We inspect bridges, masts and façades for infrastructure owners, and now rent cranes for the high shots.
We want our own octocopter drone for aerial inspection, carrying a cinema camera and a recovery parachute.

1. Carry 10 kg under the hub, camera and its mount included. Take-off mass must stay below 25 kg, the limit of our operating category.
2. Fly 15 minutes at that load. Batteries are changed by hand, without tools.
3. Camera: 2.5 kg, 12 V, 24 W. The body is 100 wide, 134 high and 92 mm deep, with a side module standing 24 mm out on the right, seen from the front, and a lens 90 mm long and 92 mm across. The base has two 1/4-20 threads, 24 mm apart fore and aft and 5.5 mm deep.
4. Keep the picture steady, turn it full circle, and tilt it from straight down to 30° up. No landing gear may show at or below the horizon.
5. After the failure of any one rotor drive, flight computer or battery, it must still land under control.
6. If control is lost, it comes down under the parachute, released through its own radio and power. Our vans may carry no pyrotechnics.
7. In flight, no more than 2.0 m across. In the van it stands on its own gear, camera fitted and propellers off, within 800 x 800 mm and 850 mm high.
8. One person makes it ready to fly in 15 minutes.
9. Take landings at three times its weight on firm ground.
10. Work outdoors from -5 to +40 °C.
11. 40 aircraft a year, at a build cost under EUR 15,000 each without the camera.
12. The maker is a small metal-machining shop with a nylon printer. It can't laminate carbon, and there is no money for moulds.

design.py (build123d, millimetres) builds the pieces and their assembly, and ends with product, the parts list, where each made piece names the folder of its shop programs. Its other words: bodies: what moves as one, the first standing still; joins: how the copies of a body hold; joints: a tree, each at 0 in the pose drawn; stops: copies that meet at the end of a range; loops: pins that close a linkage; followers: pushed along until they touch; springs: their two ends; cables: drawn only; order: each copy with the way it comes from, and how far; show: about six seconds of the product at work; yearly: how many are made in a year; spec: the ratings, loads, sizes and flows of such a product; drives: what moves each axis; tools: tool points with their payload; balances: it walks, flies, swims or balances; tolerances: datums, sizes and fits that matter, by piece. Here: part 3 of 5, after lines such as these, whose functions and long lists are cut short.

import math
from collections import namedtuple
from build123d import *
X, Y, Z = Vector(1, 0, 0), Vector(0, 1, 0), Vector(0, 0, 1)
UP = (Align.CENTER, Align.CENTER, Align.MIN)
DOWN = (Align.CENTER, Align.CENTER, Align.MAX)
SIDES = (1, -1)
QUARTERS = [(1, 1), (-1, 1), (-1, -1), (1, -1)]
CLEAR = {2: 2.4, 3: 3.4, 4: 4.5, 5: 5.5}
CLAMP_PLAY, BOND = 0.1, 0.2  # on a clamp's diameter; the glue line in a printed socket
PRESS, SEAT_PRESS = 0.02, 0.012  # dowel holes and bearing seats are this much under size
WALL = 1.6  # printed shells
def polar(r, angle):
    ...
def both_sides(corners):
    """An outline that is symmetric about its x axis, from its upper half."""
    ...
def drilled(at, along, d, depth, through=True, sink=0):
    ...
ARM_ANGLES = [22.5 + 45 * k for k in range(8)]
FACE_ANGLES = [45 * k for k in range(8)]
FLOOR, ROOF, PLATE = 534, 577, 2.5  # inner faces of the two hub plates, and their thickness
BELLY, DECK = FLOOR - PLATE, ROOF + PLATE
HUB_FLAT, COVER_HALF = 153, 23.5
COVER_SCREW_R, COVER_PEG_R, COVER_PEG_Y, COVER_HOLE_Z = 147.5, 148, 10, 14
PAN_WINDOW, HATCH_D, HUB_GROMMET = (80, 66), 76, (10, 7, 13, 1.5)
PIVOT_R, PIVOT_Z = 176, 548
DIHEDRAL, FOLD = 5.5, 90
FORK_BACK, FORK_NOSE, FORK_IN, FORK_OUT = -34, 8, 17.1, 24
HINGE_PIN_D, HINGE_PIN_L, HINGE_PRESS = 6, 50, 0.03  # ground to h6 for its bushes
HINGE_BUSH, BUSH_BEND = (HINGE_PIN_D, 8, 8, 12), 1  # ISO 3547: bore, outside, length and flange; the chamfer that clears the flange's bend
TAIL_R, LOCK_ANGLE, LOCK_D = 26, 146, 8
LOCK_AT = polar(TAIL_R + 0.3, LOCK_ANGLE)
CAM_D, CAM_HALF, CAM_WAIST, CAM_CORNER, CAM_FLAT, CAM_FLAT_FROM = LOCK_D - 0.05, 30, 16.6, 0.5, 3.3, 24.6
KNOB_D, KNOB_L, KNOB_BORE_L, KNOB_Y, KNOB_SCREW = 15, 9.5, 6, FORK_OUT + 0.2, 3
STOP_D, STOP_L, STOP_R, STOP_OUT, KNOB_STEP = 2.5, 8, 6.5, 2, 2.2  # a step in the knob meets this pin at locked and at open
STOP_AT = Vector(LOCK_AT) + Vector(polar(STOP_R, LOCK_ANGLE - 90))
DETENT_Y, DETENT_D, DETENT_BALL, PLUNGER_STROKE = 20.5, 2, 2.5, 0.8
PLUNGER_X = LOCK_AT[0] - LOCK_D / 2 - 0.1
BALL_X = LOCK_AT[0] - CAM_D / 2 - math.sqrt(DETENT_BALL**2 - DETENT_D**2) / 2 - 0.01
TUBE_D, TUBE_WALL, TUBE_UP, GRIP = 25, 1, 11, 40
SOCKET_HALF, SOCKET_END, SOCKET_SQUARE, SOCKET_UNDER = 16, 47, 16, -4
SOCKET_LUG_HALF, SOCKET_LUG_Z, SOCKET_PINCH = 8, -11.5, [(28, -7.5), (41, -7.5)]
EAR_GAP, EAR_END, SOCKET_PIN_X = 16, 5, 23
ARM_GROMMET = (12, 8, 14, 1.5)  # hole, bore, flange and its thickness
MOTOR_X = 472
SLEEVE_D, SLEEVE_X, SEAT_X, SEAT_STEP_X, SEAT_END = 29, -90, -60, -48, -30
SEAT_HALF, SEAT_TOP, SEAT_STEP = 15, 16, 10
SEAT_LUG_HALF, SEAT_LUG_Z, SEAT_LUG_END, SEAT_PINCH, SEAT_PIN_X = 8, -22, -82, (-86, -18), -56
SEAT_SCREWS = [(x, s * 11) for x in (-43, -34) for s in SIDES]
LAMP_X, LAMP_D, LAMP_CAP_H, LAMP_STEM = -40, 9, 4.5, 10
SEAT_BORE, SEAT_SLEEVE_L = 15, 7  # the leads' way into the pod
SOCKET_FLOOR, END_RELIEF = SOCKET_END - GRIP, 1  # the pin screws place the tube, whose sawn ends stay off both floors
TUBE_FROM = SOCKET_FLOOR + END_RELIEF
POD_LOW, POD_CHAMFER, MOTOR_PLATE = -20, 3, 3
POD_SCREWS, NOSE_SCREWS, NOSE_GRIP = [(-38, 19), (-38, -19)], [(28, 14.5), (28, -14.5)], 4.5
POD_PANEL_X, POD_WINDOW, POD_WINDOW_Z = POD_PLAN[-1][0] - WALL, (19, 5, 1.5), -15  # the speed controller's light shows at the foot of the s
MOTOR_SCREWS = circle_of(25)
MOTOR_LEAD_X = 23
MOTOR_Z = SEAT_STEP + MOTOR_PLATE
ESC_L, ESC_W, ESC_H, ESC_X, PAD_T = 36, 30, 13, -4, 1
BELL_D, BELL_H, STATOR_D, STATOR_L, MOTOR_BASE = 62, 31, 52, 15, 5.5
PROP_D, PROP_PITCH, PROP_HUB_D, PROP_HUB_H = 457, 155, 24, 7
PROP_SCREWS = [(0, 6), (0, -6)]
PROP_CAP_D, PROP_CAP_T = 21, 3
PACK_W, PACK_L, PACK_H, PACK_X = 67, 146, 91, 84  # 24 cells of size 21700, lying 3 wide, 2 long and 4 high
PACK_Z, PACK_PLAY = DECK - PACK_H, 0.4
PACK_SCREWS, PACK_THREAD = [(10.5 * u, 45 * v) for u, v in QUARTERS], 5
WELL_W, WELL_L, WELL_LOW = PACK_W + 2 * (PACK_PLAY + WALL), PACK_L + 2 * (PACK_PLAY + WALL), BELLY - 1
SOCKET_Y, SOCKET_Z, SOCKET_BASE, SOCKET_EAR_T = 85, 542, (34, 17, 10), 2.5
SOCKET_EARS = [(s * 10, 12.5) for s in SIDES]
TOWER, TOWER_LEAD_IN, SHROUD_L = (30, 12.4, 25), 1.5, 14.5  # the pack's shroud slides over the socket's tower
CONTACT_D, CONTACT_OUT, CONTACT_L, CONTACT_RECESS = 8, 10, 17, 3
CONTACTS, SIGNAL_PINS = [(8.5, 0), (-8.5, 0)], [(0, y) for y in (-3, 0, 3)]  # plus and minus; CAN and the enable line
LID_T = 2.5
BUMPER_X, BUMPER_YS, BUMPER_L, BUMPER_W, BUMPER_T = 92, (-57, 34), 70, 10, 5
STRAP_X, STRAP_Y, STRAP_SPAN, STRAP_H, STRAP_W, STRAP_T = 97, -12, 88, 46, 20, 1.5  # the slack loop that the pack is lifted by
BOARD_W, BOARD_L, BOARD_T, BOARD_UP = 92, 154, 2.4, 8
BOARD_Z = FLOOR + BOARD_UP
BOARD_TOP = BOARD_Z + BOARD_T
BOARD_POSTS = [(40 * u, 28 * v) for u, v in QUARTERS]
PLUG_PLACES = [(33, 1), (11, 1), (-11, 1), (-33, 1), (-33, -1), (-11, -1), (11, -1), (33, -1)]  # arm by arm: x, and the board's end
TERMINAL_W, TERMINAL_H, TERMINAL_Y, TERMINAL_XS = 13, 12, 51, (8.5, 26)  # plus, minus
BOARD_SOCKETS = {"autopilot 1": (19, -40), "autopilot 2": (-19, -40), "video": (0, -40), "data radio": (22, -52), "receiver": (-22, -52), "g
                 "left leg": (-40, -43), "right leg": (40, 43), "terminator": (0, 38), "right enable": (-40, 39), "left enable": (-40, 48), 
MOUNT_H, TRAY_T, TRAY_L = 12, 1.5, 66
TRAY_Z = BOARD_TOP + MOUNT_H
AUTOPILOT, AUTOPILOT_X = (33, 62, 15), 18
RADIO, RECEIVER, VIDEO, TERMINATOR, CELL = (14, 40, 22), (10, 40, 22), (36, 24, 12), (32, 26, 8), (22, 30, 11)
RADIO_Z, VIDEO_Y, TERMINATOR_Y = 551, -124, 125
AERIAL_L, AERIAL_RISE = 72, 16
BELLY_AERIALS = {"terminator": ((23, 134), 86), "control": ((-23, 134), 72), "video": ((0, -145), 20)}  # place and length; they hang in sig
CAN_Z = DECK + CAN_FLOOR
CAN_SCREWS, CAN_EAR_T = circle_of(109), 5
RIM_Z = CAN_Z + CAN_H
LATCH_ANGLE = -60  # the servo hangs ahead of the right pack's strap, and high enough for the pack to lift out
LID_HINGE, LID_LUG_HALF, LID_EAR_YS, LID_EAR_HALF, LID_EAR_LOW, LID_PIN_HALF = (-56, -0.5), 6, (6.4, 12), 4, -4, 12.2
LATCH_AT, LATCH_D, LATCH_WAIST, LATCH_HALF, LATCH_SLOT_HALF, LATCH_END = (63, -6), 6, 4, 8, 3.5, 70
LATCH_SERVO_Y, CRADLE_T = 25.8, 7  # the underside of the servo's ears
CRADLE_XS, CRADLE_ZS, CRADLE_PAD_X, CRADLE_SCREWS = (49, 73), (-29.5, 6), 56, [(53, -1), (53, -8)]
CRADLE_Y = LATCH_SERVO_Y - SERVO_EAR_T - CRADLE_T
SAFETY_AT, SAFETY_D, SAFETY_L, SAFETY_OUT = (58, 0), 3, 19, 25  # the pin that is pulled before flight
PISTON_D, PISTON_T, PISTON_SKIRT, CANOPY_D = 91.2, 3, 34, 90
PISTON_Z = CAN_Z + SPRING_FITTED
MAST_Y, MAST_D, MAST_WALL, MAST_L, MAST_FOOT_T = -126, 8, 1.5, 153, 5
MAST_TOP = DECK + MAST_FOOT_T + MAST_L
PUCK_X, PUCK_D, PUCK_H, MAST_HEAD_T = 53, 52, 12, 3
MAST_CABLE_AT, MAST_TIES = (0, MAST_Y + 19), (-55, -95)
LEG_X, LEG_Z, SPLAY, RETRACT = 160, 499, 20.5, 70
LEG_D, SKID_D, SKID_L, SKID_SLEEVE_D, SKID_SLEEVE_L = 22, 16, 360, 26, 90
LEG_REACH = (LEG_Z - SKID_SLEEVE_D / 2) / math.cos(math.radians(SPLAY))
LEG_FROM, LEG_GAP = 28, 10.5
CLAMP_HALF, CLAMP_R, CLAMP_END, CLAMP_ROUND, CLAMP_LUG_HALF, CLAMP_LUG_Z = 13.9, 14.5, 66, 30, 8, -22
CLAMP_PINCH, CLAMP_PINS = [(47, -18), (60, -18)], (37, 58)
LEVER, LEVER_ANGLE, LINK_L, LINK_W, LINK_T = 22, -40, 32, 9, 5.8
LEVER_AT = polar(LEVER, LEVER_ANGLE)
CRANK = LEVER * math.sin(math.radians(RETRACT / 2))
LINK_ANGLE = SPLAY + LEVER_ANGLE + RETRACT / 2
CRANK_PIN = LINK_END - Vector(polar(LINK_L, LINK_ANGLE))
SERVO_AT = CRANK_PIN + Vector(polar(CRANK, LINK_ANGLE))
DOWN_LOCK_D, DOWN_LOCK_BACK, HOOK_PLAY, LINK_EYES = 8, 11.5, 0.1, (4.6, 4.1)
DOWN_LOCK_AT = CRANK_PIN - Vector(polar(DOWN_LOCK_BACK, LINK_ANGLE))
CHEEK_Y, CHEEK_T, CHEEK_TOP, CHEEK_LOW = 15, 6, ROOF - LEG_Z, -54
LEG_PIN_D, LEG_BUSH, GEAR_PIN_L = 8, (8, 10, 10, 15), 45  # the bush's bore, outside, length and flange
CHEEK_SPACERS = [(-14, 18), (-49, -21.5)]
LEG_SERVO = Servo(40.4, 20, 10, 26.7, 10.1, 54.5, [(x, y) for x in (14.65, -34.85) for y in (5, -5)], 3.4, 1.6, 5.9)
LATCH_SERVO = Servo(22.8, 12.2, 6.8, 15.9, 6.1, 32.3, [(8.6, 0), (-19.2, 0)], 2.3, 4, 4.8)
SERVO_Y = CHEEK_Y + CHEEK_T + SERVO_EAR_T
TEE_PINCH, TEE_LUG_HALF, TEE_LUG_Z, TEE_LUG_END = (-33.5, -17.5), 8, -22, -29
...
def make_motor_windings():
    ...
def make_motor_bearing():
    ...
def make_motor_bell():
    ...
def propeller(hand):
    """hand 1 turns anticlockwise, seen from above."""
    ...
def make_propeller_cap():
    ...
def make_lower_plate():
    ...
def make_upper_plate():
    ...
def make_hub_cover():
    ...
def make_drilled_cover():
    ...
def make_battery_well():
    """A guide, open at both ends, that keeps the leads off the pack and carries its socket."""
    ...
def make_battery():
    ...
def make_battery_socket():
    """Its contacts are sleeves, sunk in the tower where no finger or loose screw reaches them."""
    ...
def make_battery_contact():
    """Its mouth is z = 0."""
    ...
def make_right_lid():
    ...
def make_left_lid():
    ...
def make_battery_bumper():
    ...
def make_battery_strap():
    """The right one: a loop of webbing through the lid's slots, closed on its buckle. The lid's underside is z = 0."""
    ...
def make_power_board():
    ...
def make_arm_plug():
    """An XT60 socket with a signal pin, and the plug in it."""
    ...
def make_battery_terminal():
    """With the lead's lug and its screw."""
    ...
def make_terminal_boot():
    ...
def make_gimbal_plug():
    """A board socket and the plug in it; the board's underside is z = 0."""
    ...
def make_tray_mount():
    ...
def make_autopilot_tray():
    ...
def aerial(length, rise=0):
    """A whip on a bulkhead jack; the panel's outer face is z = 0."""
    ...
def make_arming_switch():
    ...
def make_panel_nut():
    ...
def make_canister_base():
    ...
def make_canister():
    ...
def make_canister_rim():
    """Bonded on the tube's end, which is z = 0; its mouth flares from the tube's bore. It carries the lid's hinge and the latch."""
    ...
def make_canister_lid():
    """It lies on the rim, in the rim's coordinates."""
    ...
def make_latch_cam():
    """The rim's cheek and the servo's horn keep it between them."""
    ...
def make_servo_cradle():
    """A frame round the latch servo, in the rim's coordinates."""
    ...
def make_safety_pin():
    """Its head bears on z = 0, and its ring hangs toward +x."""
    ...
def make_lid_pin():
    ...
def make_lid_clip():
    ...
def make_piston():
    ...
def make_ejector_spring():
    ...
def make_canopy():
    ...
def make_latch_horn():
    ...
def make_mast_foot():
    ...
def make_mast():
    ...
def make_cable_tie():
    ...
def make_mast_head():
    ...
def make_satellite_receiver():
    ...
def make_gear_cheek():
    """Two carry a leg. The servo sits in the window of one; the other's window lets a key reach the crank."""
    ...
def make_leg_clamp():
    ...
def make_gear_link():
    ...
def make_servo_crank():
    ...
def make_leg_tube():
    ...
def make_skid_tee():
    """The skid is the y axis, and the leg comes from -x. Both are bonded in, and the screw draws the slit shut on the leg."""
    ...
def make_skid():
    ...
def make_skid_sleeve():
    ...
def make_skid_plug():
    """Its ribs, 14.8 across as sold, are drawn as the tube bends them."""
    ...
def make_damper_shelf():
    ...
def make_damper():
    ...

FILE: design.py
def make_payload_plate():
    right = [*[(x, -y, r) for x, y, r in reversed(PAYLOAD_PLAN)], *PAYLOAD_PLAN]
    with BuildPart() as part:
        with BuildSketch():
            add(outline([*right, *[(-x, -y, r) for x, y, r in right]]))
            Circle(SPIGOT_D / 2 + 0.1, mode=Mode.SUBTRACT)
            with Locations(*[(u * x, v * DAMPER_Y) for u, v in QUARTERS for x in DAMPER_XS]):
                Circle(DAMPER_NECK / 2, mode=Mode.SUBTRACT)
            with Locations(*[(u * POST_XS[0], v * DAMPER_Y) for u, v in QUARTERS]):  # the inner posts keep the payload if a damper tears
                Circle(5.5, mode=Mode.SUBTRACT)
            with Locations((0, 46), (0, -46)):
                SlotOverall(40, 20, mode=Mode.SUBTRACT)
        extrude(amount=PAYLOAD_T)
        cut_holes(PAYLOAD_HOLES)
    return part.part


# Gimbal drive: outside and inside of each turned piece, as (radius, z) from front to back

SEAT_R, SLIDING_R, WAVE_SEAT = (BEARING_D - SEAT_PRESS) / 2, (BEARING_D + SLIDING_FIT) / 2, BEARING_W - SPIGOT_L + WAVE_H
HOUSING_OUT = [(SPIGOT_D / 2 - 0.3, -SPIGOT_L), (SPIGOT_D / 2, 0.3 - SPIGOT_L), (SPIGOT_D / 2, 0), (HOUSING_D / 2 - 0.5, 0), (HOUSING_D / 2, 0.5), (HOUSING_D / 2, HOUSING_L - 0.3), (HOUSING_D / 2 - 0.3, HOUSING_L)]
HOUSING_IN = [(SLIDING_R + 0.3, -SPIGOT_L), (SLIDING_R, 0.3 - SPIGOT_L), (SLIDING_R, WAVE_SEAT), (WAVE_BORE / 2, WAVE_SEAT), (WAVE_BORE / 2, FRONT_WALL),
              (STACK_D / 2 - 0.7, FRONT_WALL), (STACK_D / 2 - 0.7, STACK_Z), (STACK_D / 2 + 0.025, STACK_Z), (STACK_D / 2 + 0.025, HOUSING_L - 0.3), (STACK_D / 2 + 0.325, HOUSING_L)]
SHAFT_OUT = [(FLANGE_D / 2 - 0.3, -OUTPUT), (FLANGE_D / 2, 0.3 - OUTPUT), (FLANGE_D / 2, -SPIGOT_L - 0.6), (9.7, -SPIGOT_L - 0.6), (9.7, -SPIGOT_L), (SHAFT_D / 2, -SPIGOT_L), (SHAFT_D / 2, SHAFT_END - 0.3), (SHAFT_D / 2 - 0.3, SHAFT_END)]
SHAFT_IN = [(SHAFT_BORE / 2, -OUTPUT), (SHAFT_BORE / 2, SLIP_RING_Z - 2), (SLIP_RING_ROOM / 2, SLIP_RING_Z - 2), (SLIP_RING_ROOM / 2, SHAFT_END)]
CLIP_GROOVE_D, CLIP_GROOVE_W = 16.2, 1.1  # DIN 471 17 x 1
CAP_OUT = [(STACK_D / 2 - 0.3, HOUSING_L - SPIGOT_L), (STACK_D / 2, HOUSING_L - SPIGOT_L + 0.3), (STACK_D / 2, HOUSING_L), (HOUSING_D / 2, HOUSING_L), (HOUSING_D / 2, CAP_END - 0.3), (HOUSING_D / 2 - 0.3, CAP_END)]
CAP_IN = [(READER_D / 2 + 0.05, HOUSING_L - SPIGOT_L), (READER_D / 2 + 0.05, READER_SEAT), (SHOULDER_D / 2, READER_SEAT),
          (SHOULDER_D / 2, CAP_END - BEARING_W), (SEAT_R, CAP_END - BEARING_W), (SEAT_R, CAP_END - 0.3), (SEAT_R + 0.3, CAP_END)]
COVER_OUT = [(HOUSING_D / 2, CAP_END), (HOUSING_D / 2, CAP_END + COVER_FLANGE), (19.5, CAP_END + COVER_FLANGE), (19.5, COVER_END - 1), (18.5, COVER_END)]
COVER_IN = [(12.4, CAP_END), (12.4, SHAFT_END + 0.4), (SLIP_RING_D / 2 + 0.05, SHAFT_END + 0.4), (SLIP_RING_D / 2 + 0.05, COVER_END)]


def make_drive_housing():
    with BuildPart() as part:
        spin([*HOUSING_OUT, *reversed(HOUSING_IN)])
        add(ring(HOUSING_D + 2, HOUSING_GROOVE_D, *HOUSING_GROOVE), mode=Mode.SUBTRACT)
        cut_holes(HOUSING_HOLES)
    return part.part


def make_drive_shaft():
    with BuildPart() as part:
        spin([*SHAFT_OUT, *reversed(SHAFT_IN)])
        add(ring(SHAFT_D + 2, CLIP_GROOVE_D, CAP_END, CAP_END + CLIP_GROOVE_W), mode=Mode.SUBTRACT)
        cut_holes(SHAFT_HOLES)
    return part.part


def make_drive_cap():
    with BuildPart() as part:
        spin([*CAP_OUT, *reversed(CAP_IN)])
        cut_holes(CAP_HOLES)
    return part.part


def make_drive_cover():
    with BuildPart() as part:
        spin([*COVER_OUT, *reversed(COVER_IN)])
        cut_holes(COVER_HOLES)
    return part.part


def make_drive_stack():
    with BuildPart() as part:
        add(ring(STACK_D, STACK_BORE, STACK_Z, STACK_Z + STACK_L))
        with Locations((0, 0, STACK_Z)):
            with PolarLocations(STACK_BORE / 2, 12):
                Box(4, 1.2, STACK_L, align=UP, mode=Mode.SUBTRACT)
            with PolarLocations(COIL_R, 12):
                Box(4, 3.6, STACK_L, align=UP, mode=Mode.SUBTRACT)
    return part.part


def make_drive_winding():
    with BuildPart() as part:
        for z, end in ((STACK_Z, STACK_Z - END_TURNS), (STACK_Z + STACK_L, STACK_Z + STACK_L + END_TURNS)):
            spin([(13.8, z), (18.5, z), (18.5, end, 1.5), (13.8, end, 1.5)])
        with Locations((0, 0, STACK_Z)):
            with PolarLocations(COIL_R, 12):
                Box(3.8, 3.4, STACK_L, align=UP)
    return part.part


def make_drive_rotor():
    with BuildPart() as part:
        add(ring(STACK_BORE - 0.8, SHAFT_D + 0.04, *ROTOR_ZS))
        with PolarLocations(STACK_BORE / 2, 14):
            Box(4, 0.5, HOUSING_L, align=UP, mode=Mode.SUBTRACT)
    return part.part


def make_rotor_spacer():
    return ring(SPACER_D, SPACER_BORE, *ROTOR_SPACER_ZS)


def make_encoder_spacer():
    return ring(SPACER_D, SPACER_BORE, *ENCODER_SPACER_ZS)


def make_encoder_ring():
    return ring(ENCODER_D, SHAFT_D + 0.04, ROTOR_ZS[1], ROTOR_ZS[1] + ENCODER_T)


def make_encoder_reader():
    return ring(READER_D, READER_BORE, READER_SEAT - READER_T, READER_SEAT)


def make_slip_ring_body():
    bore, top = STUB_D / 2 + 0.05, COVER_END + SLIP_HEAD_H
    with BuildPart() as part:
        spin([(0, SLIP_RING_Z + 14), (bore, SLIP_RING_Z + 14), (bore, SLIP_RING_Z), (SLIP_RING_D / 2, SLIP_RING_Z), (SLIP_RING_D / 2, COVER_END), (SLIP_HEAD_D / 2, COVER_END),
              (SLIP_HEAD_D / 2, top, 0.5), (0, top)])
        with BuildSketch(Plane.XY.offset(COVER_END)):
            SlotCenterPoint((0, 0), SLIP_SCREWS[0], 6)
            with Locations(*SLIP_SCREWS):
                Circle(1.1, mode=Mode.SUBTRACT)
        extrude(amount=SLIP_EAR_T)
    return part.part


def make_slip_ring_rotor():
    with BuildPart() as part:
        with Locations((0, 0, STUB_Z)):
            Cylinder(STUB_D / 2, SLIP_RING_Z + 13.8 - STUB_Z, align=UP)
    return part.part


# Gimbal frame


def make_pan_head():
    """Its top, on the drive's flange, is z = 0."""
    with BuildPart() as part:
        with BuildSketch():
            RectangleRounded(HEAD_W, HEAD_L, 3)
        extrude(amount=-HEAD_T - HEAD_LIP)
        with Locations((0, 0, -HEAD_T)):
            Box(2 * ARM_HALF + CLAMP_PLAY, HEAD_L, HEAD_LIP, align=DOWN, mode=Mode.SUBTRACT)
        cut_holes(HEAD_HOLES)
    return part.part


def make_pan_arm():
    def beam(along, across):
        point = PAN_BEAM.from_local_coords((along, across))
        return point.Y, point.Z

    def at_height(across, z):
        return beam((beam(0, across)[1] - z) / math.sin(math.radians(PAN_SLOPE)), across)

    def at_depth(across, y):
        return beam((y - beam(0, across)[0]) / math.cos(math.radians(PAN_SLOPE)), across)

    front, back, lug = POST_Y - ARM_HALF, POST_Y + ARM_HALF, POST_Y + POST_LUG
    tip, heel = PAN_Y - PAN_SLOT / 2 - 6, PAN_Y + PAN_SLOT / 2 + 8
    side = [(tip, ARM_TOP, 2), (tip, ARM_TOP - PAN_PAD, 2), (heel, ARM_TOP - PAN_PAD, 5.5), (*at_depth(-ARM_HALF, heel + 4), 6), (*at_depth(-ARM_HALF, front), 10), (front, PAN_LOW), (lug, PAN_LOW, 2),
            (lug, PAN_LOW + 22, 4), (*at_depth(ARM_HALF, back), 10), (*at_height(ARM_HALF, ARM_TOP), 15)]
    with BuildPart() as part:
        extrude(outline(side, Plane.YZ), ARM_HALF, both=True)
        with BuildSketch(PAN_BEAM.offset(PAN_WEB - ARM_HALF)):
            RectangleRounded(*PAN_POCKET, 5.5)
        extrude(amount=2 * ARM_HALF, mode=Mode.SUBTRACT)
        with BuildSketch(Plane.XY.offset(ARM_TOP)):  # for the two clamp screws, and the lead between them
            with Locations((0, PAN_Y)):
                SlotOverall(PAN_SLOT, CLEAR[5], rotation=90)
        extrude(amount=-PAN_PAD, mode=Mode.SUBTRACT)
        cut_holes(PAN_HOLES)
        saw_slit(Plane.YZ, PAN_SLIT)
    return part.part


def make_gimbal_controller():
    with BuildPart() as part:
        Box(*CONTROLLER, align=DOWN)
        fillet(part.edges().filter_by(Axis.Z), 2)
        chamfer(part.edges().group_by(Axis.Z)[-1], 0.8)
        for at, long in ((PAN_SOCKET, RING_PLUG_L), (ROLL_SOCKET, RING_PLUG_L), (MOTOR_SOCKET, MOTOR_PLUG_L)):
            with Locations(at):
                Box(long, SMALL_PLUG_W, SMALL_PLUG_IN, align=DOWN, mode=Mode.SUBTRACT)
    return part.part


def small_plug(long):
    """Two rows of contacts; its socket's mouth is z = 0."""
    with BuildPart() as part:
        Box(long, SMALL_PLUG_W, SMALL_PLUG_IN, align=DOWN)
        Box(long + 1, SMALL_PLUG_W + 1, SMALL_PLUG_OUT, align=UP)
    return part.part


def make_controller_cover():
    with BuildPart() as part:
        with BuildSketch():
            RectangleRounded(2 * PAN_COVER_SCREW + 9, 2 * ARM_HALF - 2, 4)
            with GridLocations(2 * PAN_COVER_SCREW, 0, 2, 1):
                Circle(CLEAR[3] / 2, mode=Mode.SUBTRACT)
            for x, wide in COVER_NOTCHES:
                with Locations((x, ARM_HALF)):
                    RectangleRounded(wide, 2 * (ARM_HALF + 8), 3, mode=Mode.SUBTRACT)
        extrude(amount=PAN_COVER_T)
    return part.part


def make_gimbal_post():
    with BuildPart() as part:
        add(ring(POST_D, POST_D - 2 * POST_WALL, 0, POST_TUBE_L))
        cut_holes(POST_HOLES)
    return part.part


def make_roll_foot():
    r = HOUSING_D / 2
    with BuildPart() as part:
        front = [(-r, -r, r - 1), (r, -r, r - 1), (r, 10, 15), (ARM_HALF, FOOT_LOW - 1, 6), (ARM_HALF, FOOT_TOP), (-ARM_HALF, FOOT_TOP), (-ARM_HALF, FOOT_LOW - 1, 6), (-r, 10, 15)]
        extrude(outline(front, Plane.XZ.offset(-FOOT_Y)), ARM_HALF + POST_LUG, dir=Y)
        with Locations((0, FOOT_Y + FOOT_T, FOOT_LOW)):
            Box(60, 50, 60, align=(Align.CENTER, Align.MIN, Align.MAX), mode=Mode.SUBTRACT)
        cut_holes(FOOT_HOLES)
        saw_slit(Plane.YZ, FOOT_SLIT)
    return part.part


def make_yoke_bar():
    with BuildPart() as part:
        with BuildSketch(Plane.XZ.offset(-YOKE_BACK)):
            with Locations((YOKE_LEFT, 0)):
                Rectangle(IDLER_X - YOKE_LEFT, BAR_H, align=(Align.MIN, Align.CENTER))
            for x, length in BAR_SLOTS:
                with Locations((x, 0)):
                    SlotOverall(length, 14, mode=Mode.SUBTRACT)
        extrude(amount=BAR_T)
        cut_holes(BAR_HOLES)
    return part.part

def yoke_arm(boss, thick, slot_from, holes):
    """Lies flat, with the tilt axis as its z axis and the crossbar toward +x."""
    with BuildPart() as part:
        with BuildSketch():
            add(outline(both_sides([(-boss, boss, boss - 0.5), (10, boss, 20), (45, BAR_H / 2 - 3, 40), (YOKE_BACK - 25, BAR_H / 2, 20), (YOKE_BACK, BAR_H / 2, 2)])))
            with Locations(((slot_from + YOKE_SLOT_END) / 2, 0)):
                SlotOverall(YOKE_SLOT_END - slot_from, 12, mode=Mode.SUBTRACT)
        extrude(amount=thick)
        cut_holes(holes)
    return part.part


def make_motor_yoke_arm():
    return yoke_arm(HOUSING_D / 2, YOKE_T, LEAD_COVER_SCREW + 8, YOKE_HOLES)


def make_idler_yoke_arm():
    return yoke_arm(15, IDLER_T, 44, IDLER_HOLES)


def make_lead_cover():
    """Covers the tilt drive's leads; it stands on the yoke arm, against the drive's housing."""
    r = HOUSING_D / 2
    with BuildPart() as part:
        with Locations((LEAD_COVER_END, 0, 0)):
            Box(LEAD_COVER_END, LEAD_COVER_W, HOUSING_L, align=(Align.MAX, Align.CENTER, Align.MIN))
        fillet(part.edges().group_by(Axis.Z)[-1].filter_by(lambda edge: edge.center().X > r), 2)
        with Locations((LEAD_COVER_END - WALL, 0, 0)):
            Box(LEAD_COVER_END, LEAD_COVER_W - 2 * WALL, HOUSING_L - WALL, align=(Align.MAX, Align.CENTER, Align.MIN), mode=Mode.SUBTRACT)
        with BuildSketch():
            with Locations((LEAD_COVER_SCREW - 1, 0)):
                RectangleRounded(12, 14, 2)
        extrude(amount=3)
        Cylinder(r + 0.2, HOUSING_L, align=UP, mode=Mode.SUBTRACT)
        cut_holes([drilled((LEAD_COVER_SCREW, 0, 3), -Z, CLEAR[3], 3), drilled((LEAD_COVER_END, 0, LEAD_COVER_IN[1]), -X, LEAD_COVER_IN[0], WALL), drilled((*LEAD_COVER_OUT, HOUSING_L), -Z, 5, WALL)])
    return part.part


AXLE_OUT = [(2.3, -AXLE_THREAD_L), (3, 0.7 - AXLE_THREAD_L), (3, 0), (AXLE_D / 2 - 0.3, 0), (AXLE_D / 2, 0.3), (AXLE_D / 2, AXLE_L), (AXLE_HEAD_D / 2, AXLE_L), (AXLE_HEAD_D / 2, AXLE_L + 6), (3.5, AXLE_L + AXLE_HEAD_L)]
AXLE_RELIEF_D, AXLE_RELIEF_W = 4.6, 2


def make_tilt_axle():
    with BuildPart() as part:
        spin([(0, -AXLE_THREAD_L), *AXLE_OUT, (0, AXLE_L + AXLE_HEAD_L)])
        add(ring(AXLE_D, AXLE_RELIEF_D, -AXLE_RELIEF_W, 0), mode=Mode.SUBTRACT)
        with Locations(*[(s * AXLE_FLATS, 0, AXLE_L) for s in SIDES]):
            Box(AXLE_FLATS, AXLE_HEAD_D, AXLE_HEAD_L, align=UP, mode=Mode.SUBTRACT)
    return part.part


def cage_side(holes):
    with BuildPart() as part:
        with BuildSketch():
            with Locations((0, CAGE_LOW)):
                RectangleRounded(2 * CAGE_HALF, CAGE_TOP - CAGE_LOW, 2, align=(Align.CENTER, Align.MIN))
            for z, length in CAGE_SLOTS:
                with Locations((0, z)):
                    SlotOverall(length, 18, rotation=90, mode=Mode.SUBTRACT)
        extrude(amount=CAGE_T)
        cut_holes(holes)
    return part.part


def make_driven_cage_side():
    with BuildPart() as part:
        add(cage_side(DRIVEN_SIDE_HOLES))
        with BuildSketch():
            SlotCenterPoint((-CAGE_HALF, 0), (0, 0), LEAD_GROOVE[0])
        extrude(amount=LEAD_GROOVE[1], mode=Mode.SUBTRACT)
    return part.part


def make_idle_cage_side():
    return cage_side(IDLE_SIDE_HOLES)


def cage_bar(thick, slots, holes):
    with BuildPart() as part:
        with BuildSketch():
            with Locations((CAGE_LEFT + CAGE_T, 0)):
                Rectangle(CAGE_SPAN, 2 * CAGE_HALF, align=(Align.MIN, Align.CENTER))
            for x, y, length, width in slots:
                with Locations((x, y)):
                    SlotOverall(length, width, mode=Mode.SUBTRACT)
        extrude(amount=thick)
        cut_holes(holes)
    return part.part


def make_cage_top():
    return cage_bar(CAGE_T, [(-16, 0, 52, 18), (41, 0, 52, 18)], CAGE_TOP_HOLES)


def make_cage_base():
    with BuildPart() as part:
        add(cage_bar(BASE_T, [(-35, 0, 20, 16), (50, 3, 36, 14), (CAMERA_X, 0, ROLL_SLOT + CLEAR[4], CLEAR[4])], CAGE_BASE_HOLES))
        with BuildSketch():
            with Locations((CAMERA_X, 0)):
                SlotCenterToCenter(ROLL_SLOT, PLATE_RECESS[0])
        extrude(amount=PLATE_RECESS[1], mode=Mode.SUBTRACT)
    return part.part


def make_camera_plate():
    with BuildPart() as part:
        with BuildSketch():
            with Locations((0, -CAGE_HALF)):
                RectangleRounded(CAMERA_PLATE_W, CAMERA_BACK + CAGE_HALF + 2, 3, align=(Align.CENTER, Align.MIN))
            with Locations((0, sum(CAMERA_SCREWS) / 2)):  # for two 1/4-20 UNC screws; the camera slides to balance
                SlotOverall(46, 6.6, rotation=90, mode=Mode.SUBTRACT)
        extrude(amount=CAMERA_PLATE_T)
        cut_holes(CAMERA_PLATE_HOLES)
    return part.part


def make_sensor_case():
    """Open toward the cage, whose face is z = 0."""
    long, wide, high = SENSOR_CASE
    with BuildPart() as part:
        with BuildSketch():
            with Locations((0, -SENSOR_DROP)):
                RectangleRounded(long, wide - 3, 2.5)
        extrude(amount=high)
        chamfer(part.edges().group_by(Axis.Z)[-1], 1)
        with BuildSketch():
            with Locations((0, -SENSOR_DROP)):
                RectangleRounded(long - 2 * WALL, wide - 3 - 2 * WALL, 1)
        extrude(amount=high - WALL, mode=Mode.SUBTRACT)
        with Locations(*[(s * SENSOR_SCREW, 0, SENSOR_GAP + SENSOR_BOARD_T) for s in SIDES]):
            Cylinder(3, high - SENSOR_GAP - SENSOR_BOARD_T, align=UP)
            Hole(CLEAR[3] / 2)
        with Locations((0, -SENSOR_DROP - (wide - 3) / 2, 0)):  # for the plug
            Box(8, 2 * WALL + 1, 8.5, align=UP, mode=Mode.SUBTRACT)
    return part.part


def make_sensor_board():
    with BuildPart() as part:
        with BuildSketch():
            with Locations((0, -SENSOR_DROP)):
                RectangleRounded(*SENSOR_BOARD, 1.5)
            with GridLocations(2 * SENSOR_SCREW, 0, 2, 1):
                Circle(1.6, mode=Mode.SUBTRACT)
        extrude(amount=SENSOR_BOARD_T)
    return part.part


def make_camera():
    depth = CAMERA_BACK - CAMERA_FRONT
    front = Plane.XZ.offset(-CAMERA_FRONT)
    with BuildPart() as part:
        with BuildSketch(front):
            with Locations((0, CAMERA_Z)):
                RectangleRounded(CAMERA_W, CAMERA_H, 6, align=(Align.CENTER, Align.MIN))
        extrude(amount=-depth)
        chamfer(part.faces().sort_by(Axis.Y)[-1].edges(), 4)
        with BuildSketch(front.offset(-4)):  # side module with the record button
            with Locations((CAMERA_W / 2 + 11, 14)):
                RectangleRounded(26, 100, 6)
        extrude(amount=-36)
        with Locations(front):
            with Locations((0, LENS_Z)):
                Cylinder(36, 8, align=UP)  # lens mount
                with Locations((0, 0, 8)):
                    Cylinder(24, 26, align=DOWN, mode=Mode.SUBTRACT)  # down to the sensor
                with Locations((0, 0, 5.5)):
                    Cylinder(26, 1.6, align=DOWN, mode=Mode.SUBTRACT)  # the bayonet's groove
            with Locations((0, -40)):
                Cylinder(12, 1.5, align=UP)
            with Locations((-40, 59), (40, 59), (-33, -36), (33, -36)):
                Cylinder(3, 1.5, align=UP)
            with Locations((*MONITOR_AT, -4)):  # holds the monitor socket's stem
                Cylinder(5, 6, align=DOWN, mode=Mode.SUBTRACT)
            with Locations((*RECORD_AT, -4)):  # holds the button's stem and collar
                Cylinder(2, 2, align=DOWN, mode=Mode.SUBTRACT)
                with Locations((0, 0, -2)):
                    Cylinder(4, 1, align=DOWN, mode=Mode.SUBTRACT)
            with Locations((0, -58)):
                with GridLocations(7, 0, 9, 1):
                    Box(3, 8, 2, align=DOWN, mode=Mode.SUBTRACT)  # fan grille
        cut_holes([drilled((0, y, CAMERA_Z), Z, 6.35, CAMERA_THREAD) for y in CAMERA_SCREWS])
        cut_holes([drilled((x, CAMERA_BACK, z), -Y, *CAMERA_PLUG_IN) for x, z in CAMERA_SOCKETS])
    return part.part


def make_camera_plug():
    """The camera's back is z = 0, and the boot points to +x."""
    (stem, deep), (body, high), (reach, up) = CAMERA_PLUG_IN, CAMERA_PLUG_OUT, CAMERA_BOOT
    with BuildPart() as part:
        spin([(0, 0.5 - deep), (stem / 2, 0.5 - deep), (stem / 2, 0), (body / 2, 0), (body / 2, high, 1.5), (0, high)])
        with Locations(Plane.YZ.shift_origin((0, 0, up))):
            Cone(3.2, 2, reach, align=UP)
    return part.part


def make_record_button():
    with BuildPart() as part:
        spin([(0, -3), (4, -3), (4, -2), (2, -2), (2, 0), (6, 0), (6, 4, 2), (0, 4)])
    return part.part


def make_monitor_socket():
    with BuildPart() as part:
        spin([(0, -6), (5, -6), (5, 0), (8, 0), (8, 2), (7, 2), (7, 7), (4.5, 7), (4.5, 1), (2, 1), (2, 5), (0, 5)])
    return part.part


def make_lens():
    r, end = LENS_D / 2, LENS_L - 8
    with BuildPart() as part:
        spin([(22, -4), (25.5, -4), (25.5, -2.5), (24, -2.5), (24, 0), (33, 0), (33, 8), (38, 11), (38, 24), (37, 24), (37, 27), (40, 27), (40, 50), (38.5, 50), (38.5, 55), (r, end - 12), (r, end), (r - 2.5, end), (r - 2.5, end - 3),
              (r - 5, end - 3), (r - 5, end - 5.5), (r - 10, end - 7), (r - 10, end - 8.5), (30, end - 9.5), (30, end - 10.5), (26.5, end - 11), (26.5, end - 12), (28, end - 13), (28, end - 16), (22, end - 16)])
    return part.part


def make_lens_glass():
    with BuildPart() as part:
        with BuildSketch(Plane.XZ):
            with BuildLine():
                Polyline((0, 11), (0, 0), (28, 0), (28, 3))
                TangentArc((0, 11), (28, 3), tangent=(1, 0))
            make_face()
        revolve(axis=Axis.Z)
    return part.part


# Where the pieces stand


def facing(at, up, x=None):
    return Location(Plane(Vector(at), x_dir=x, z_dir=up))


def point(place, *at):
    return tuple((place * Pos(*at)).position)


def way(place, direction):
    return tuple(Vector(point(place, *direction)) - place.position)


def upright(flat):
    """A direction or place in a side view, as (x, y, z)."""
    return Vector(tuple(flat)[0], 0, tuple(flat)[1])


HUB = Location()
HINGES = [Rot(0, 0, a) * Pos(PIVOT_R, 0, PIVOT_Z) for a in ARM_ANGLES]
LOCKS = [h * facing(upright(LOCK_AT), Y, upright(polar(1, LOCK_ANGLE))) for h in HINGES]
KNOBS = [lock * facing((0, 0, s * KNOB_Y), s * Z, X) for lock in LOCKS for s in SIDES]
ARMS = [h * Rot(0, -DIHEDRAL, 0) for h in HINGES]
PODS = [arm * Pos(MOTOR_X, 0, TUBE_UP) for arm in ARMS]
MOTORS = [pod * Pos(0, 0, MOTOR_Z) for pod in PODS]
BELLS = [motor * Rot(0, 0, 90) for motor in MOTORS]
PROPS = [bell * Pos(0, 0, BELL_H) for bell in BELLS]
HANDS = [-1, 1] * 4  # the first arm's propeller turns clockwise
FACES = [Rot(0, 0, a) * Pos(0, 0, FLOOR) for a in FACE_ANGLES]
AERIAL = FACES[0] * facing((HUB_FLAT, 0, COVER_HOLE_Z), X, Z)
JACKS = {name: facing((*at, BELLY), -Z) for name, (at, _) in BELLY_AERIALS.items()}
SWITCH = FACES[2] * facing((HUB_FLAT, 0, COVER_HOLE_Z), X, Y)
PACKS = [Pos(s * PACK_X, 0, 0) for s in SIDES]
SOCKETS = [pack * Pos(0, SOCKET_Y, SOCKET_Z) for pack in PACKS]
RADIOS = [pack * Pos(0, -(WELL_L + size[0]) / 2, RADIO_Z) * Rot(0, 0, 90) for pack, size in zip(PACKS, (RADIO, RECEIVER))]
TERMINALS = [Pos(s * x, TERMINAL_Y, BOARD_TOP) for s in SIDES for x in TERMINAL_XS]
RIM = Pos(0, 0, RIM_Z) * Rot(0, 0, LATCH_ANGLE)
LATCH = RIM * facing(upright(LATCH_AT) + LATCH_SERVO_Y * Y, -Y, Z)
SAFETY = RIM * facing(upright(SAFETY_AT) - LATCH_HALF * Y, -Y, -Z)
GEARS = [Rot(0, 0, a) * Pos(LEG_X, 0, LEG_Z) for a in (0, 180)]
LEGS = [gear * Rot(0, 90 - SPLAY, 0) for gear in GEARS]
TEES = [leg * Pos(LEG_REACH, 0, 0) for leg in LEGS]
SERVOS = [gear * facing(upright(SERVO_AT) + SERVO_Y * Y, -Y, -Z) for gear in GEARS]
CRANKS = [gear * facing(upright(SERVO_AT) + SERVO_Y * Y, -Y, -upright(polar(1, LINK_ANGLE))) for gear in GEARS]
SHELVES = [Pos(0, v * DAMPER_Y, SHELF_Z) * Rot(0, 0, 90 - 90 * u) for u, v in QUARTERS]
GIMBAL = Pos(0, -PAN_Y, GIMBAL_Z)
PAN_SCREWS = [GIMBAL * facing((0, PAN_Y + s * PAN_SCREW, ARM_TOP - PAN_PAD), -Z) for s in SIDES]
BEAM = GIMBAL * Location(PAN_BEAM)
CONTROLLER_TOP = BEAM * Pos(0, 0, PAN_WEB - ARM_HALF + CONTROLLER[2])
CAGE = GIMBAL * Rot(-TILT, 0, 0)
HOUSINGS = [Pos(0, 0, PAYLOAD_Z + PAYLOAD_T), GIMBAL * Location(ROLL_FACE), GIMBAL * Location(TILT_FACE)]
SHAFTS = [*HOUSINGS[:2], CAGE * Location(TILT_FACE)]
IDLER = GIMBAL * facing((IDLER_X, 0, 0), X, Y)
CAGE_SIDES = [CAGE * facing((CAGE_LEFT + CAGE_T, 0, 0), -X, -Y), CAGE * facing((CAGE_RIGHT - CAGE_T, 0, 0), X, Y)]
CAMERA = CAGE * Pos(CAMERA_X, 0, 0)
PLATE_SCREWS = [CAMERA * facing((s * PLATE_SCREW, 0, CAGE_LOW + PLATE_RECESS[1]), -Z) for s in SIDES]
CAMERA_PLUGS = [CAMERA * facing((x, CAMERA_BACK, z), Y, -X) for x, z in CAMERA_SOCKETS]
LINK_FACES = [shaft * facing((0, 0, -LINK_GAP - link), -Z, X) for shaft, link in zip(SHAFTS, (HEAD_WEB, BAR_T, CAGE_T - LEAD_GROOVE[1]))]  # where the flanges' screws bear
LENS = CAMERA * facing((0, CAMERA_FRONT - 8, LENS_Z), -Y)
SENSOR = CAGE * facing((SENSOR_X, -CAGE_HALF, SENSOR_Z), -Y, X)


if __name__ == "__main__":
    cap = {size: cap_screw(*size) for size in [(2, 5), (2, 12), (3, 5), (3, 12), (3, 16), (3, 30), (4, 12), (4, 16), (5, 16), (6.35, CAMERA_SCREW_L)]}
    button = {length: button_screw(3, length) for length in (5, 6, 8, 10, 12, 16)}
    flat = {size: flat_screw(*size) for size in [(3, 6), (3, 8), (3, 10), (3, 12)]}
    tapping = tapping_screw(2.9, 9.5)

    def copies(piece, places):
        return [place * piece for place in places]

    def each(places, *within):
        return [place * inner for place in places for inner in within]

    def spots(points, z, up=Z):
        return [facing((x, y, z), up) for x, y in points]

    assembly = Compound(children=[
        Pos(0, 0, BELLY) * make_lower_plate(),  # Lower plate-1
        Pos(0, 0, ROOF) * make_upper_plate(),  # Upper plate-1
        *copies(grommet(*HUB_GROMMET, PLATE), spots(LOWER_GROMMETS, FLOOR) + spots(UPPER_GROMMETS, DECK)),  # Hub grommet
        *copies(make_hinge_fork(), HINGES),  # Hinge fork
        *copies(button[8], spots(HUB_FORK_SCREWS, BELLY, -Z) + spots(HUB_FORK_SCREWS, DECK)),  # Fork screw
        *copies(dowel(HINGE_PIN_D, HINGE_PIN_L), each(HINGES, facing((0, -HINGE_PIN_L / 2, 0), Y))),  # Hinge pin
        *copies(dowel(STOP_D, STOP_L), each(HINGES, facing(upright(STOP_AT) + (FORK_OUT + STOP_OUT) * Y, -Y))),  # Lock stop pin
        *copies(make_lock_cam(), LOCKS),  # Lock cam
        *copies(make_lock_knob(), KNOBS),  # Lock knob
        *copies(set_screw(3, 4), each(KNOBS, facing((CAM_FLAT + 4, 0, KNOB_SCREW), X))),  # Knob set screw
        *copies(make_plunger_body(), each(HINGES, facing((PLUNGER_X, DETENT_Y, LOCK_AT[1]), X))),  # Ball plunger body
        *copies(make_plunger_ball(), each(HINGES, facing((BALL_X + DETENT_BALL / 2 - PLUNGER_STROKE, DETENT_Y, LOCK_AT[1]), X))),  # Ball plunger ball
        *copies(make_arm_socket(), ARMS),  # Arm socket
        *copies(flanged_bush(*HINGE_BUSH), each(ARMS, *[facing((0, s * SOCKET_HALF, 0), s * Y) for s in SIDES])),  # Hinge bush
        *copies(cap[3, 16], each(ARMS, *[facing((x, SOCKET_LUG_HALF, z), Y) for x, z in SOCKET_PINCH])),  # Socket clamp screw
        *copies(button[5], each(ARMS, *[facing((SOCKET_PIN_X, s * SOCKET_HALF, TUBE_UP), s * Y) for s in SIDES])),  # Socket pin screw
        *copies(grommet(*ARM_GROMMET, SOCKET_FLOOR - EAR_END), each(ARMS, facing((SOCKET_FLOOR, 0, TUBE_UP), X))),  # Socket grommet
        *copies(make_arm_tube(), each(ARMS, Pos(TUBE_FROM, 0, TUBE_UP))),  # Arm tube
        *copies(make_motor_seat(), PODS),  # Motor seat
        *copies(cap[3, 16], each(PODS, facing(upright(SEAT_PINCH) + SEAT_LUG_HALF * Y, Y))),  # Seat clamp screw
        *copies(button[5], each(PODS, Pos(SEAT_PIN_X, 0, SEAT_TOP))),  # Seat pin screw
        *copies(ring(SEAT_BORE + 0.3, SEAT_BORE - 3, 0, SEAT_SLEEVE_L), each(PODS, facing((SEAT_END, 0, 0), -X))),  # Seat sleeve
        *copies(make_motor_plate(), each(PODS, Pos(0, 0, SEAT_STEP))),  # Motor plate
        *copies(button[8], each(PODS, *spots(SEAT_SCREWS, MOTOR_Z))),  # Motor plate screw
        *copies(make_motor_base(), MOTORS),  # Rotor motor base
        *copies(make_motor_windings(), MOTORS),  # Rotor motor stator
        *copies(make_motor_bearing(), each(MOTORS, Pos(0, 0, 1), Pos(0, 0, 18))),  # Rotor motor bearing
        *copies(make_motor_bell(), BELLS),  # Rotor motor bell
        *copies(flat[3, 8], each(PODS, *spots(MOTOR_SCREWS, SEAT_STEP, -Z))),  # Motor screw
        *copies(make_thermal_pad(), each(PODS, Pos(ESC_X, 0, SEAT_STEP))),  # Thermal pad
        *copies(make_speed_controller(), each(PODS, Pos(ESC_X, 0, SEAT_STEP - PAD_T))),  # Speed controller
        *copies(make_pod_shell(), PODS),  # Pod shell
        *copies(make_pod_window(), each(PODS, facing((POD_PANEL_X, 0, POD_WINDOW_Z), X, Y))),  # Pod window
        *copies(make_lamp_cap(), MOTORS),  # Lamp cap
        *copies(make_arm_lamp(), each(MOTORS, Pos(LAMP_X, 0, LAMP_CAP_H))),  # Arm lamp
        *copies(tapping_screw(2.9, 13), each(MOTORS, *spots(POD_SCREWS, WALL))),  # Pod screw
        *copies(button[8], each(PODS, *spots(NOSE_SCREWS, SEAT_STEP - NOSE_GRIP, -Z))),  # Pod nose screw
        *copies(grommet(*ARM_GROMMET, MOTOR_PLATE), each(MOTORS, Pos(MOTOR_LEAD_X, 0, 0))),  # Motor grommet
        *copies(propeller(-1), PROPS[0::2]),  # Propeller CW
        *copies(propeller(1), PROPS[1::2]),  # Propeller CCW
        *copies(make_propeller_cap(), each(PROPS, Pos(0, 0, PROP_HUB_H))),  # Propeller cap
        *copies(button[16], each(PROPS, *spots(PROP_SCREWS, PROP_HUB_H + PROP_CAP_T))),  # Propeller screw
        *copies(make_hub_cover(), [FACES[1], *FACES[3:]]),  # Hub cover
        *copies(make_drilled_cover(), [FACES[0], FACES[2]]),  # Drilled hub cover
        *copies(tapping, spots(HUB_COVER_SCREWS, DECK)),  # Hub cover screw
        AERIAL * aerial(AERIAL_L, AERIAL_RISE),  # Aerial-1
        JACKS["terminator"] * aerial(BELLY_AERIALS["terminator"][1]),  # Terminator aerial-1
        JACKS["control"] * aerial(BELLY_AERIALS["control"][1]),  # Control aerial-1
        JACKS["video"] * aerial(BELLY_AERIALS["video"][1]),  # Video aerial-1
        SWITCH * make_arming_switch(),  # Arming switch-1
        *copies(make_panel_nut(), [AERIAL * Pos(0, 0, -WALL - 2), SWITCH, *each(JACKS.values(), Pos(0, 0, -PLATE - 2))]),  # Panel nut
        *copies(make_battery_well(), each(PACKS, Pos(0, 0, WELL_LOW))),  # Battery well
        *copies(make_battery(), each(PACKS, Pos(0, 0, PACK_Z))),  # Battery
        *copies(flat[3, 6], each(PACKS, *spots(PACK_SCREWS, DECK + LID_T))),  # Pack screw
        *copies(make_battery_socket(), SOCKETS),  # Battery socket
        *copies(make_battery_contact(), each(SOCKETS, *spots(CONTACTS, TOWER[2] - CONTACT_RECESS))),  # Battery contact
        *copies(tapping, each(SOCKETS, *spots(SOCKET_EARS, SOCKET_EAR_T))),  # Battery socket screw
        Pos(0, 0, DECK) * make_right_lid(),  # Right battery lid-1
        Pos(0, 0, DECK) * make_left_lid(),  # Left battery lid-1
        *copies(make_battery_bumper(), [Pos(s * BUMPER_X, y, DECK + LID_T) for s in SIDES for y in BUMPER_YS]),  # Battery bumper
        *copies(make_battery_strap(), [Pos(0, STRAP_Y, DECK) * Rot(0, 0, a) for a in (0, 180)]),  # Battery strap
        *copies(make_thumb_screw(), spots(HUB_LID_SCREWS, DECK + LID_T)),  # Lid thumb screw
        *copies(make_clinch_nut(), spots(HUB_CLINCH_NUTS, ROOF, -Z)),  # Clinch nut
        *copies(ring(6, 3, 0, BOARD_UP), spots(BOARD_POSTS, FLOOR)),  # Board spacer
        *copies(button[6], spots(BOARD_POSTS, BELLY, -Z)),  # Board spacer screw
        Pos(0, 0, BOARD_Z) * make_power_board(),  # Power board-1
        *copies(make_arm_plug(), [Pos(x, 0, BOARD_TOP) * Rot(0, 0, 90 - 90 * end) for x, end in PLUG_PLACES]),  # Arm plug
        *copies(make_battery_terminal(), TERMINALS),  # Battery terminal
        *copies(make_terminal_boot(), TERMINALS),  # Terminal boot
        Pos(*BOARD_SOCKETS["gimbal"], BOARD_Z) * make_gimbal_plug(),  # Gimbal plug-1
        *copies(make_tray_mount(), spots(BOARD_POSTS, BOARD_TOP)),  # Tray mount
        Pos(0, 0, TRAY_Z) * make_autopilot_tray(),  # Autopilot tray-1
        *copies(button[5], spots(BOARD_POSTS, TRAY_Z + TRAY_T)),  # Tray screw
        *copies(cased_unit(AUTOPILOT, 3), [Pos(s * AUTOPILOT_X, 0, TRAY_Z + TRAY_T) for s in SIDES]),  # Autopilot
        RADIOS[0] * cased_unit(RADIO),  # Data radio-1
        RADIOS[1] * cased_unit(RECEIVER),  # Control receiver-1
        Pos(0, VIDEO_Y, FLOOR) * cased_unit(VIDEO, 2),  # Video transmitter-1
        Pos(0, TERMINATOR_Y, FLOOR) * cased_unit(TERMINATOR, 2),  # Flight terminator-1
        Pos(0, TERMINATOR_Y, FLOOR + TERMINATOR[2]) * Rot(0, 0, 90) * cased_unit(CELL),  # Terminator battery-1
        Pos(0, 0, DECK) * make_canister_base(),  # Canister base-1
        *copies(button[10], spots(CAN_SCREWS, DECK + CAN_EAR_T)),  # Canister screw
        Pos(0, 0, CAN_Z) * make_canister(),  # Canister-1
        RIM * make_canister_rim(),  # Canister rim-1
        RIM * make_canister_lid(),  # Canister lid-1
        RIM * facing(upright(LID_HINGE), Y) * make_lid_pin(),  # Lid pin-1
        RIM * facing(upright(LID_HINGE) - (LID_PIN_HALF + 0.62) * Y, Y, X) * make_lid_clip(),  # Lid pin clip-1
        Pos(0, 0, CAN_Z) * make_ejector_spring(),  # Ejector spring-1
        Pos(0, 0, PISTON_Z) * make_piston(),  # Ejector piston-1
        Pos(0, 0, PISTON_Z + PISTON_T) * make_canopy(),  # Parachute canopy-1
        SAFETY * make_safety_pin(),  # Safety pin-1
        RIM * facing(upright(LATCH_AT), Y, Z) * make_latch_cam(),  # Latch cam-1
        RIM * make_servo_cradle(),  # Servo cradle-1
        *copies(button[12], [RIM * facing(upright(at) + (CRADLE_Y + CRADLE_T) * Y, Y) for at in CRADLE_SCREWS]),  # Cradle screw
        LATCH * servo_case(LATCH_SERVO),  # Latch servo-1
        LATCH * make_latch_horn(),  # Latch horn-1
        *copies(tapping_screw(2.2, 9.5), each([LATCH], *spots(LATCH_SERVO.holes, 0, -Z))),  # Latch servo screw
        Pos(0, MAST_Y, DECK) * make_mast_foot(),  # Mast foot-1
        *copies(button[10], spots(HUB_MAST_SCREWS, DECK + MAST_FOOT_T)),  # Mast screw
        Pos(0, MAST_Y, DECK + MAST_FOOT_T) * make_mast(),  # Mast-1
        *copies(make_cable_tie(), [Pos(0, MAST_Y, MAST_TOP + z) for z in MAST_TIES]),  # Cable tie
        Pos(0, MAST_Y, MAST_TOP) * make_mast_head(),  # Mast head-1
        *copies(make_satellite_receiver(), [Pos(s * PUCK_X, MAST_Y, MAST_TOP + MAST_HEAD_T) for s in SIDES]),  # Satellite receiver
        *copies(make_gear_cheek(), each(GEARS, *[facing((0, y, 0), -Y, X) for y in (CHEEK_Y + CHEEK_T, -CHEEK_Y)])),  # Gear cheek
        *copies(flat[3, 10], spots(HUB_GEAR_SCREWS, DECK)),  # Gear screw
        *copies(standoff(6, 2 * CHEEK_Y), each(GEARS, *[facing((x, -CHEEK_Y, z), Y) for x, z in CHEEK_SPACERS])),  # Cheek spacer
        *copies(button[12], each(GEARS, *[facing((x, s * (CHEEK_Y + CHEEK_T), z), s * Y) for s in SIDES for x, z in CHEEK_SPACERS])),  # Cheek spacer screw

        *copies(dowel(DOWN_LOCK_D, GEAR_PIN_L), each(GEARS, facing(upright(DOWN_LOCK_AT) - GEAR_PIN_L / 2 * Y, Y))),  # Down-lock pin
        *copies(dowel(LEG_PIN_D, GEAR_PIN_L), each(GEARS, facing((0, -GEAR_PIN_L / 2, 0), Y))),  # Leg pin
        *copies(servo_case(LEG_SERVO), SERVOS),  # Leg servo
        *copies(make_servo_crank(), CRANKS),  # Leg servo crank
        *copies(button[8], each(SERVOS, *spots(LEG_SERVO.holes, 0, -Z))),  # Leg servo screw
        *copies(make_gear_link(), each(GEARS, facing(upright(CRANK_PIN) + LINK_T / 2 * Y, -Y, upright(polar(1, LINK_ANGLE))))),  # Gear link
        *copies(make_shoulder_screw(), each(CRANKS, Pos(CRANK, 0, SERVO_Y - 3))),  # Crank pin
        *copies(make_leg_clamp(), LEGS),  # Leg clamp
        *copies(flanged_bush(*LEG_BUSH), each(LEGS, *[facing((0, s * CLAMP_HALF, 0), s * Y) for s in SIDES])),  # Leg bush
        *copies(dowel(4, 26), each(LEGS, facing(upright(LEVER_AT) - 13 * Y, Y))),  # Link pin
        *copies(cap[3, 16], each(LEGS, *[facing((x, CLAMP_LUG_HALF, z), Y) for x, z in CLAMP_PINCH])),  # Leg clamp screw
        *copies(cap[3, 5], each(LEGS, *[Pos(x, 0, CLAMP_R) for x in CLAMP_PINS])),  # Leg pin screw
        *copies(make_leg_tube(), each(LEGS, Pos(LEG_FROM, 0, 0))),  # Leg tube
        *copies(make_skid_tee(), TEES),  # Skid tee
        *copies(cap[3, 16], each(TEES, facing(upright(TEE_PINCH) + TEE_LUG_HALF * Y, Y))),  # Tee screw
        *copies(make_skid(), each(TEES, Rot(0, 0, 90) * Pos(-SKID_L / 2, 0, 0))),  # Skid
        *copies(make_skid_sleeve(), each(TEES, *[Rot(0, 0, 90 * s) * Pos(SKID_L / 2 - SKID_SLEEVE_L, 0, 0) for s in SIDES])),  # Skid sleeve
        *copies(make_skid_plug(), each(TEES, *[facing((0, s * SKID_L / 2, 0), s * Y) for s in SIDES])),  # Skid plug
        *copies(standoff(5, POST_L), spots(HUB_POSTS, BELLY - POST_L)),  # Damper post
        *copies(button[8], spots(HUB_POSTS, FLOOR) + spots(HUB_POSTS, SHELF_Z, -Z)),  # Damper post screw
        *copies(make_damper_shelf(), SHELVES),  # Damper shelf
        *copies(make_damper(), each(SHELVES, *[Pos(x, 0, SHELF_T) for x in DAMPER_XS])),  # Damper
        Pos(0, 0, PAYLOAD_Z) * make_payload_plate(),  # Payload plate-1
        *copies(make_drive_housing(), HOUSINGS),  # Drive housing
        *copies(flanged_bush(MOTOR_LEAD_BORE, MOTOR_LEAD_HOLE, 4.8, 6.5), each(HOUSINGS, facing((HOUSING_D / 2, 0, MOTOR_LEAD_Z), X))),  # Motor lead bush
        *copies(ring(SHAFT_BORE, SLEEVE_BORE, -SLEEVE_L, 0), LINK_FACES),  # Axis lead bush
        *copies(make_drive_stack(), HOUSINGS),  # Gimbal motor stator
        *copies(make_drive_winding(), HOUSINGS),  # Gimbal motor winding
        *copies(make_drive_rotor(), SHAFTS),  # Gimbal motor rotor
        *copies(make_drive_shaft(), SHAFTS),  # Drive shaft
        *copies(ring(BEARING_D, 20.1, 0, BEARING_W), each(HOUSINGS, Pos(0, 0, -SPIGOT_L), Pos(0, 0, CAP_END - BEARING_W))),  # Drive bearing outer
        *copies(ring(19.9, SHAFT_D, 0, BEARING_W), each(SHAFTS, Pos(0, 0, -SPIGOT_L), Pos(0, 0, CAP_END - BEARING_W))),  # Drive bearing inner
        *copies(make_wave_washer(), each(HOUSINGS, Pos(0, 0, WAVE_SEAT - WAVE_H))),  # Drive wave washer
        *copies(make_rotor_spacer(), SHAFTS),  # Rotor spacer
        *copies(ring(SHIM_D, SPACER_BORE, 0, SHIM_T), each(SHAFTS, Pos(0, 0, ROTOR_SPACER_ZS[1]))),  # Drive shim
        *copies(make_encoder_spacer(), SHAFTS),  # Encoder spacer
        *copies(make_encoder_ring(), SHAFTS),  # Encoder ring
        *copies(make_encoder_reader(), HOUSINGS),  # Encoder reader
        *copies(make_drive_cap(), HOUSINGS),  # Drive cap
        *copies(make_circlip(), each(SHAFTS, Pos(0, 0, CAP_END))),  # Drive circlip
        *copies(make_drive_cover(), HOUSINGS),  # Drive cover
        *copies(cap[2, 12], each(HOUSINGS, *spots(CAP_SCREWS, CAP_END + COVER_FLANGE))),  # Drive cover screw
        *copies(make_slip_ring_body(), HOUSINGS),  # Slip ring body
        *copies(make_slip_ring_rotor(), SHAFTS),  # Slip ring rotor
        *copies(cap[2, 5], each(HOUSINGS, *spots(SLIP_SCREWS, COVER_END + SLIP_EAR_T))),  # Slip ring screw
        *copies(button[8], each(HOUSINGS[:1], *spots(HOUSING_SCREWS, -PAYLOAD_T, -Z))),  # Pan housing screw
        *copies(button[10], each(HOUSINGS[1:], *spots(HOUSING_SCREWS, -FOOT_T, -Z))),  # Housing screw
        *copies(button[12], each(LINK_FACES[:1], *spots(FLANGE_SCREWS, 0))),  # Flange screw
        *copies(button[16], each(LINK_FACES[1:2], *spots(FLANGE_SCREWS, 0))),  # Roll flange screw
        *copies(button[10], each(LINK_FACES[2:], *spots(FLANGE_SCREWS, 0))),  # Tilt flange screw
        GIMBAL * Pos(0, PAN_Y, PAN_TOP) * make_pan_head(),  # Pan head-1
        GIMBAL * make_pan_arm(),  # Pan arm-1
        *copies(ring(10, 5.3, 0, 1), PAN_SCREWS),  # Pan arm washer
        *copies(cap[5, 16], each(PAN_SCREWS, Pos(0, 0, 1))),  # Pan arm screw
        CONTROLLER_TOP * make_gimbal_controller(),  # Gimbal controller-1
        *copies(small_plug(RING_PLUG_L), each([CONTROLLER_TOP], *spots([PAN_SOCKET, ROLL_SOCKET], 0))),  # Slip ring plug
        CONTROLLER_TOP * Pos(*MOTOR_SOCKET) * small_plug(MOTOR_PLUG_L),  # Roll motor plug-1
        BEAM * Pos(0, 0, ARM_HALF) * make_controller_cover(),  # Controller cover-1
        *copies(button[6], [BEAM * Pos(s * PAN_COVER_SCREW, 0, ARM_HALF + PAN_COVER_T) for s in SIDES]),  # Controller cover screw
        GIMBAL * Pos(0, POST_Y, POST_Z) * make_gimbal_post(),  # Gimbal post-1
        *copies(cap[3, 30], [GIMBAL * facing((ARM_HALF, POST_Y + 18, z), X) for z in PAN_PINCH + FOOT_PINCH]),  # Post clamp screw
        *copies(button[6], [GIMBAL * facing((s * ARM_HALF, POST_Y, z), s * X) for z in (PAN_PIN, FOOT_PIN) for s in SIDES]),  # Post pin screw
        GIMBAL * make_roll_foot(),  # Roll foot-1
        GIMBAL * make_yoke_bar(),  # Yoke bar-1
        HOUSINGS[2] * Pos(0, 0, -YOKE_T) * make_motor_yoke_arm(),  # Motor yoke arm-1
        HOUSINGS[2] * make_lead_cover(),  # Lead cover-1
        HOUSINGS[2] * Pos(LEAD_COVER_SCREW, 0, 3) * button[8],  # Lead cover screw-1
        IDLER * make_idler_yoke_arm(),  # Idler yoke arm-1
        *copies(cap[4, 12], each(HOUSINGS[2:], *spots(YOKE_SCREWS, 0))),  # Motor arm screw
        *copies(cap[4, 16], each([IDLER], *spots(YOKE_SCREWS, IDLER_T))),  # Idler arm screw
        *copies(dowel(DOWEL_D, DOWEL_L), each([HOUSINGS[2] * Pos(0, 0, -YOKE_T), IDLER], *spots(YOKE_DOWELS, -DOWEL_GRIP))),  # Yoke dowel
        IDLER * Pos(0, 0, IDLER_T - 5) * ring(16, 10.8, 0, 5),  # Idler bearing outer-1
        IDLER * Pos(0, 0, IDLER_T - 5) * ring(10.6, AXLE_D, 0, 5),  # Idler bearing inner-1
        CAGE_SIDES[1] * Pos(0, 0, CAGE_T) * ring(12, 6.4, 0, AXLE_WASHER_T),  # Axle washer-1
        CAGE_SIDES[1] * Pos(0, 0, CAGE_T + AXLE_WASHER_T) * make_tilt_axle(),  # Tilt axle-1
        CAGE_SIDES[0] * make_driven_cage_side(),  # Driven cage side-1
        CAGE_SIDES[1] * make_idle_cage_side(),  # Idle cage side-1
        CAGE * Pos(0, 0, CAGE_TOP - CAGE_T) * make_cage_top(),  # Cage top-1
        CAGE * Pos(0, 0, CAGE_LOW) * make_cage_base(),  # Cage base-1
        *copies(flat[3, 12], each(CAGE_SIDES, *spots(CAGE_SCREWS, CAGE_T))),  # Cage screw
        CAMERA * Pos(0, 0, CAMERA_Z - CAMERA_PLATE_T) * make_camera_plate(),  # Camera plate-1
        *copies(ring(9, 4.3, 0, 0.8), PLATE_SCREWS),  # Camera plate washer
        *copies(cap[4, 12], each(PLATE_SCREWS, Pos(0, 0, 0.8))),  # Camera plate screw
        CAMERA * make_camera(),  # Camera-1
        CAMERA * facing((RECORD_AT[0], CAMERA_FRONT + 4, RECORD_AT[1]), -Y) * make_record_button(),  # Camera button-1
        CAMERA * facing((MONITOR_AT[0], CAMERA_FRONT + 4, MONITOR_AT[1]), -Y) * make_monitor_socket(),  # Camera socket-1
        *copies(make_camera_plug(), CAMERA_PLUGS),  # Camera plug
        LENS * make_lens(),  # Lens-1
        LENS * Pos(0, 0, LENS_L - 24) * make_lens_glass(),  # Lens glass-1
        *copies(cap[6.35, CAMERA_SCREW_L], [CAMERA * facing((0, y, CAMERA_Z - CAMERA_PLATE_T), -Z) for y in CAMERA_SCREWS]),  # Camera screw
        *copies(ring(6, 3.2, 0, SENSOR_GAP), [SENSOR * Pos(s * SENSOR_SCREW, 0, 0) for s in SIDES]),  # Sensor spacer
        SENSOR * Pos(0, 0, SENSOR_GAP) * make_sensor_board(),  # Sensor board-1
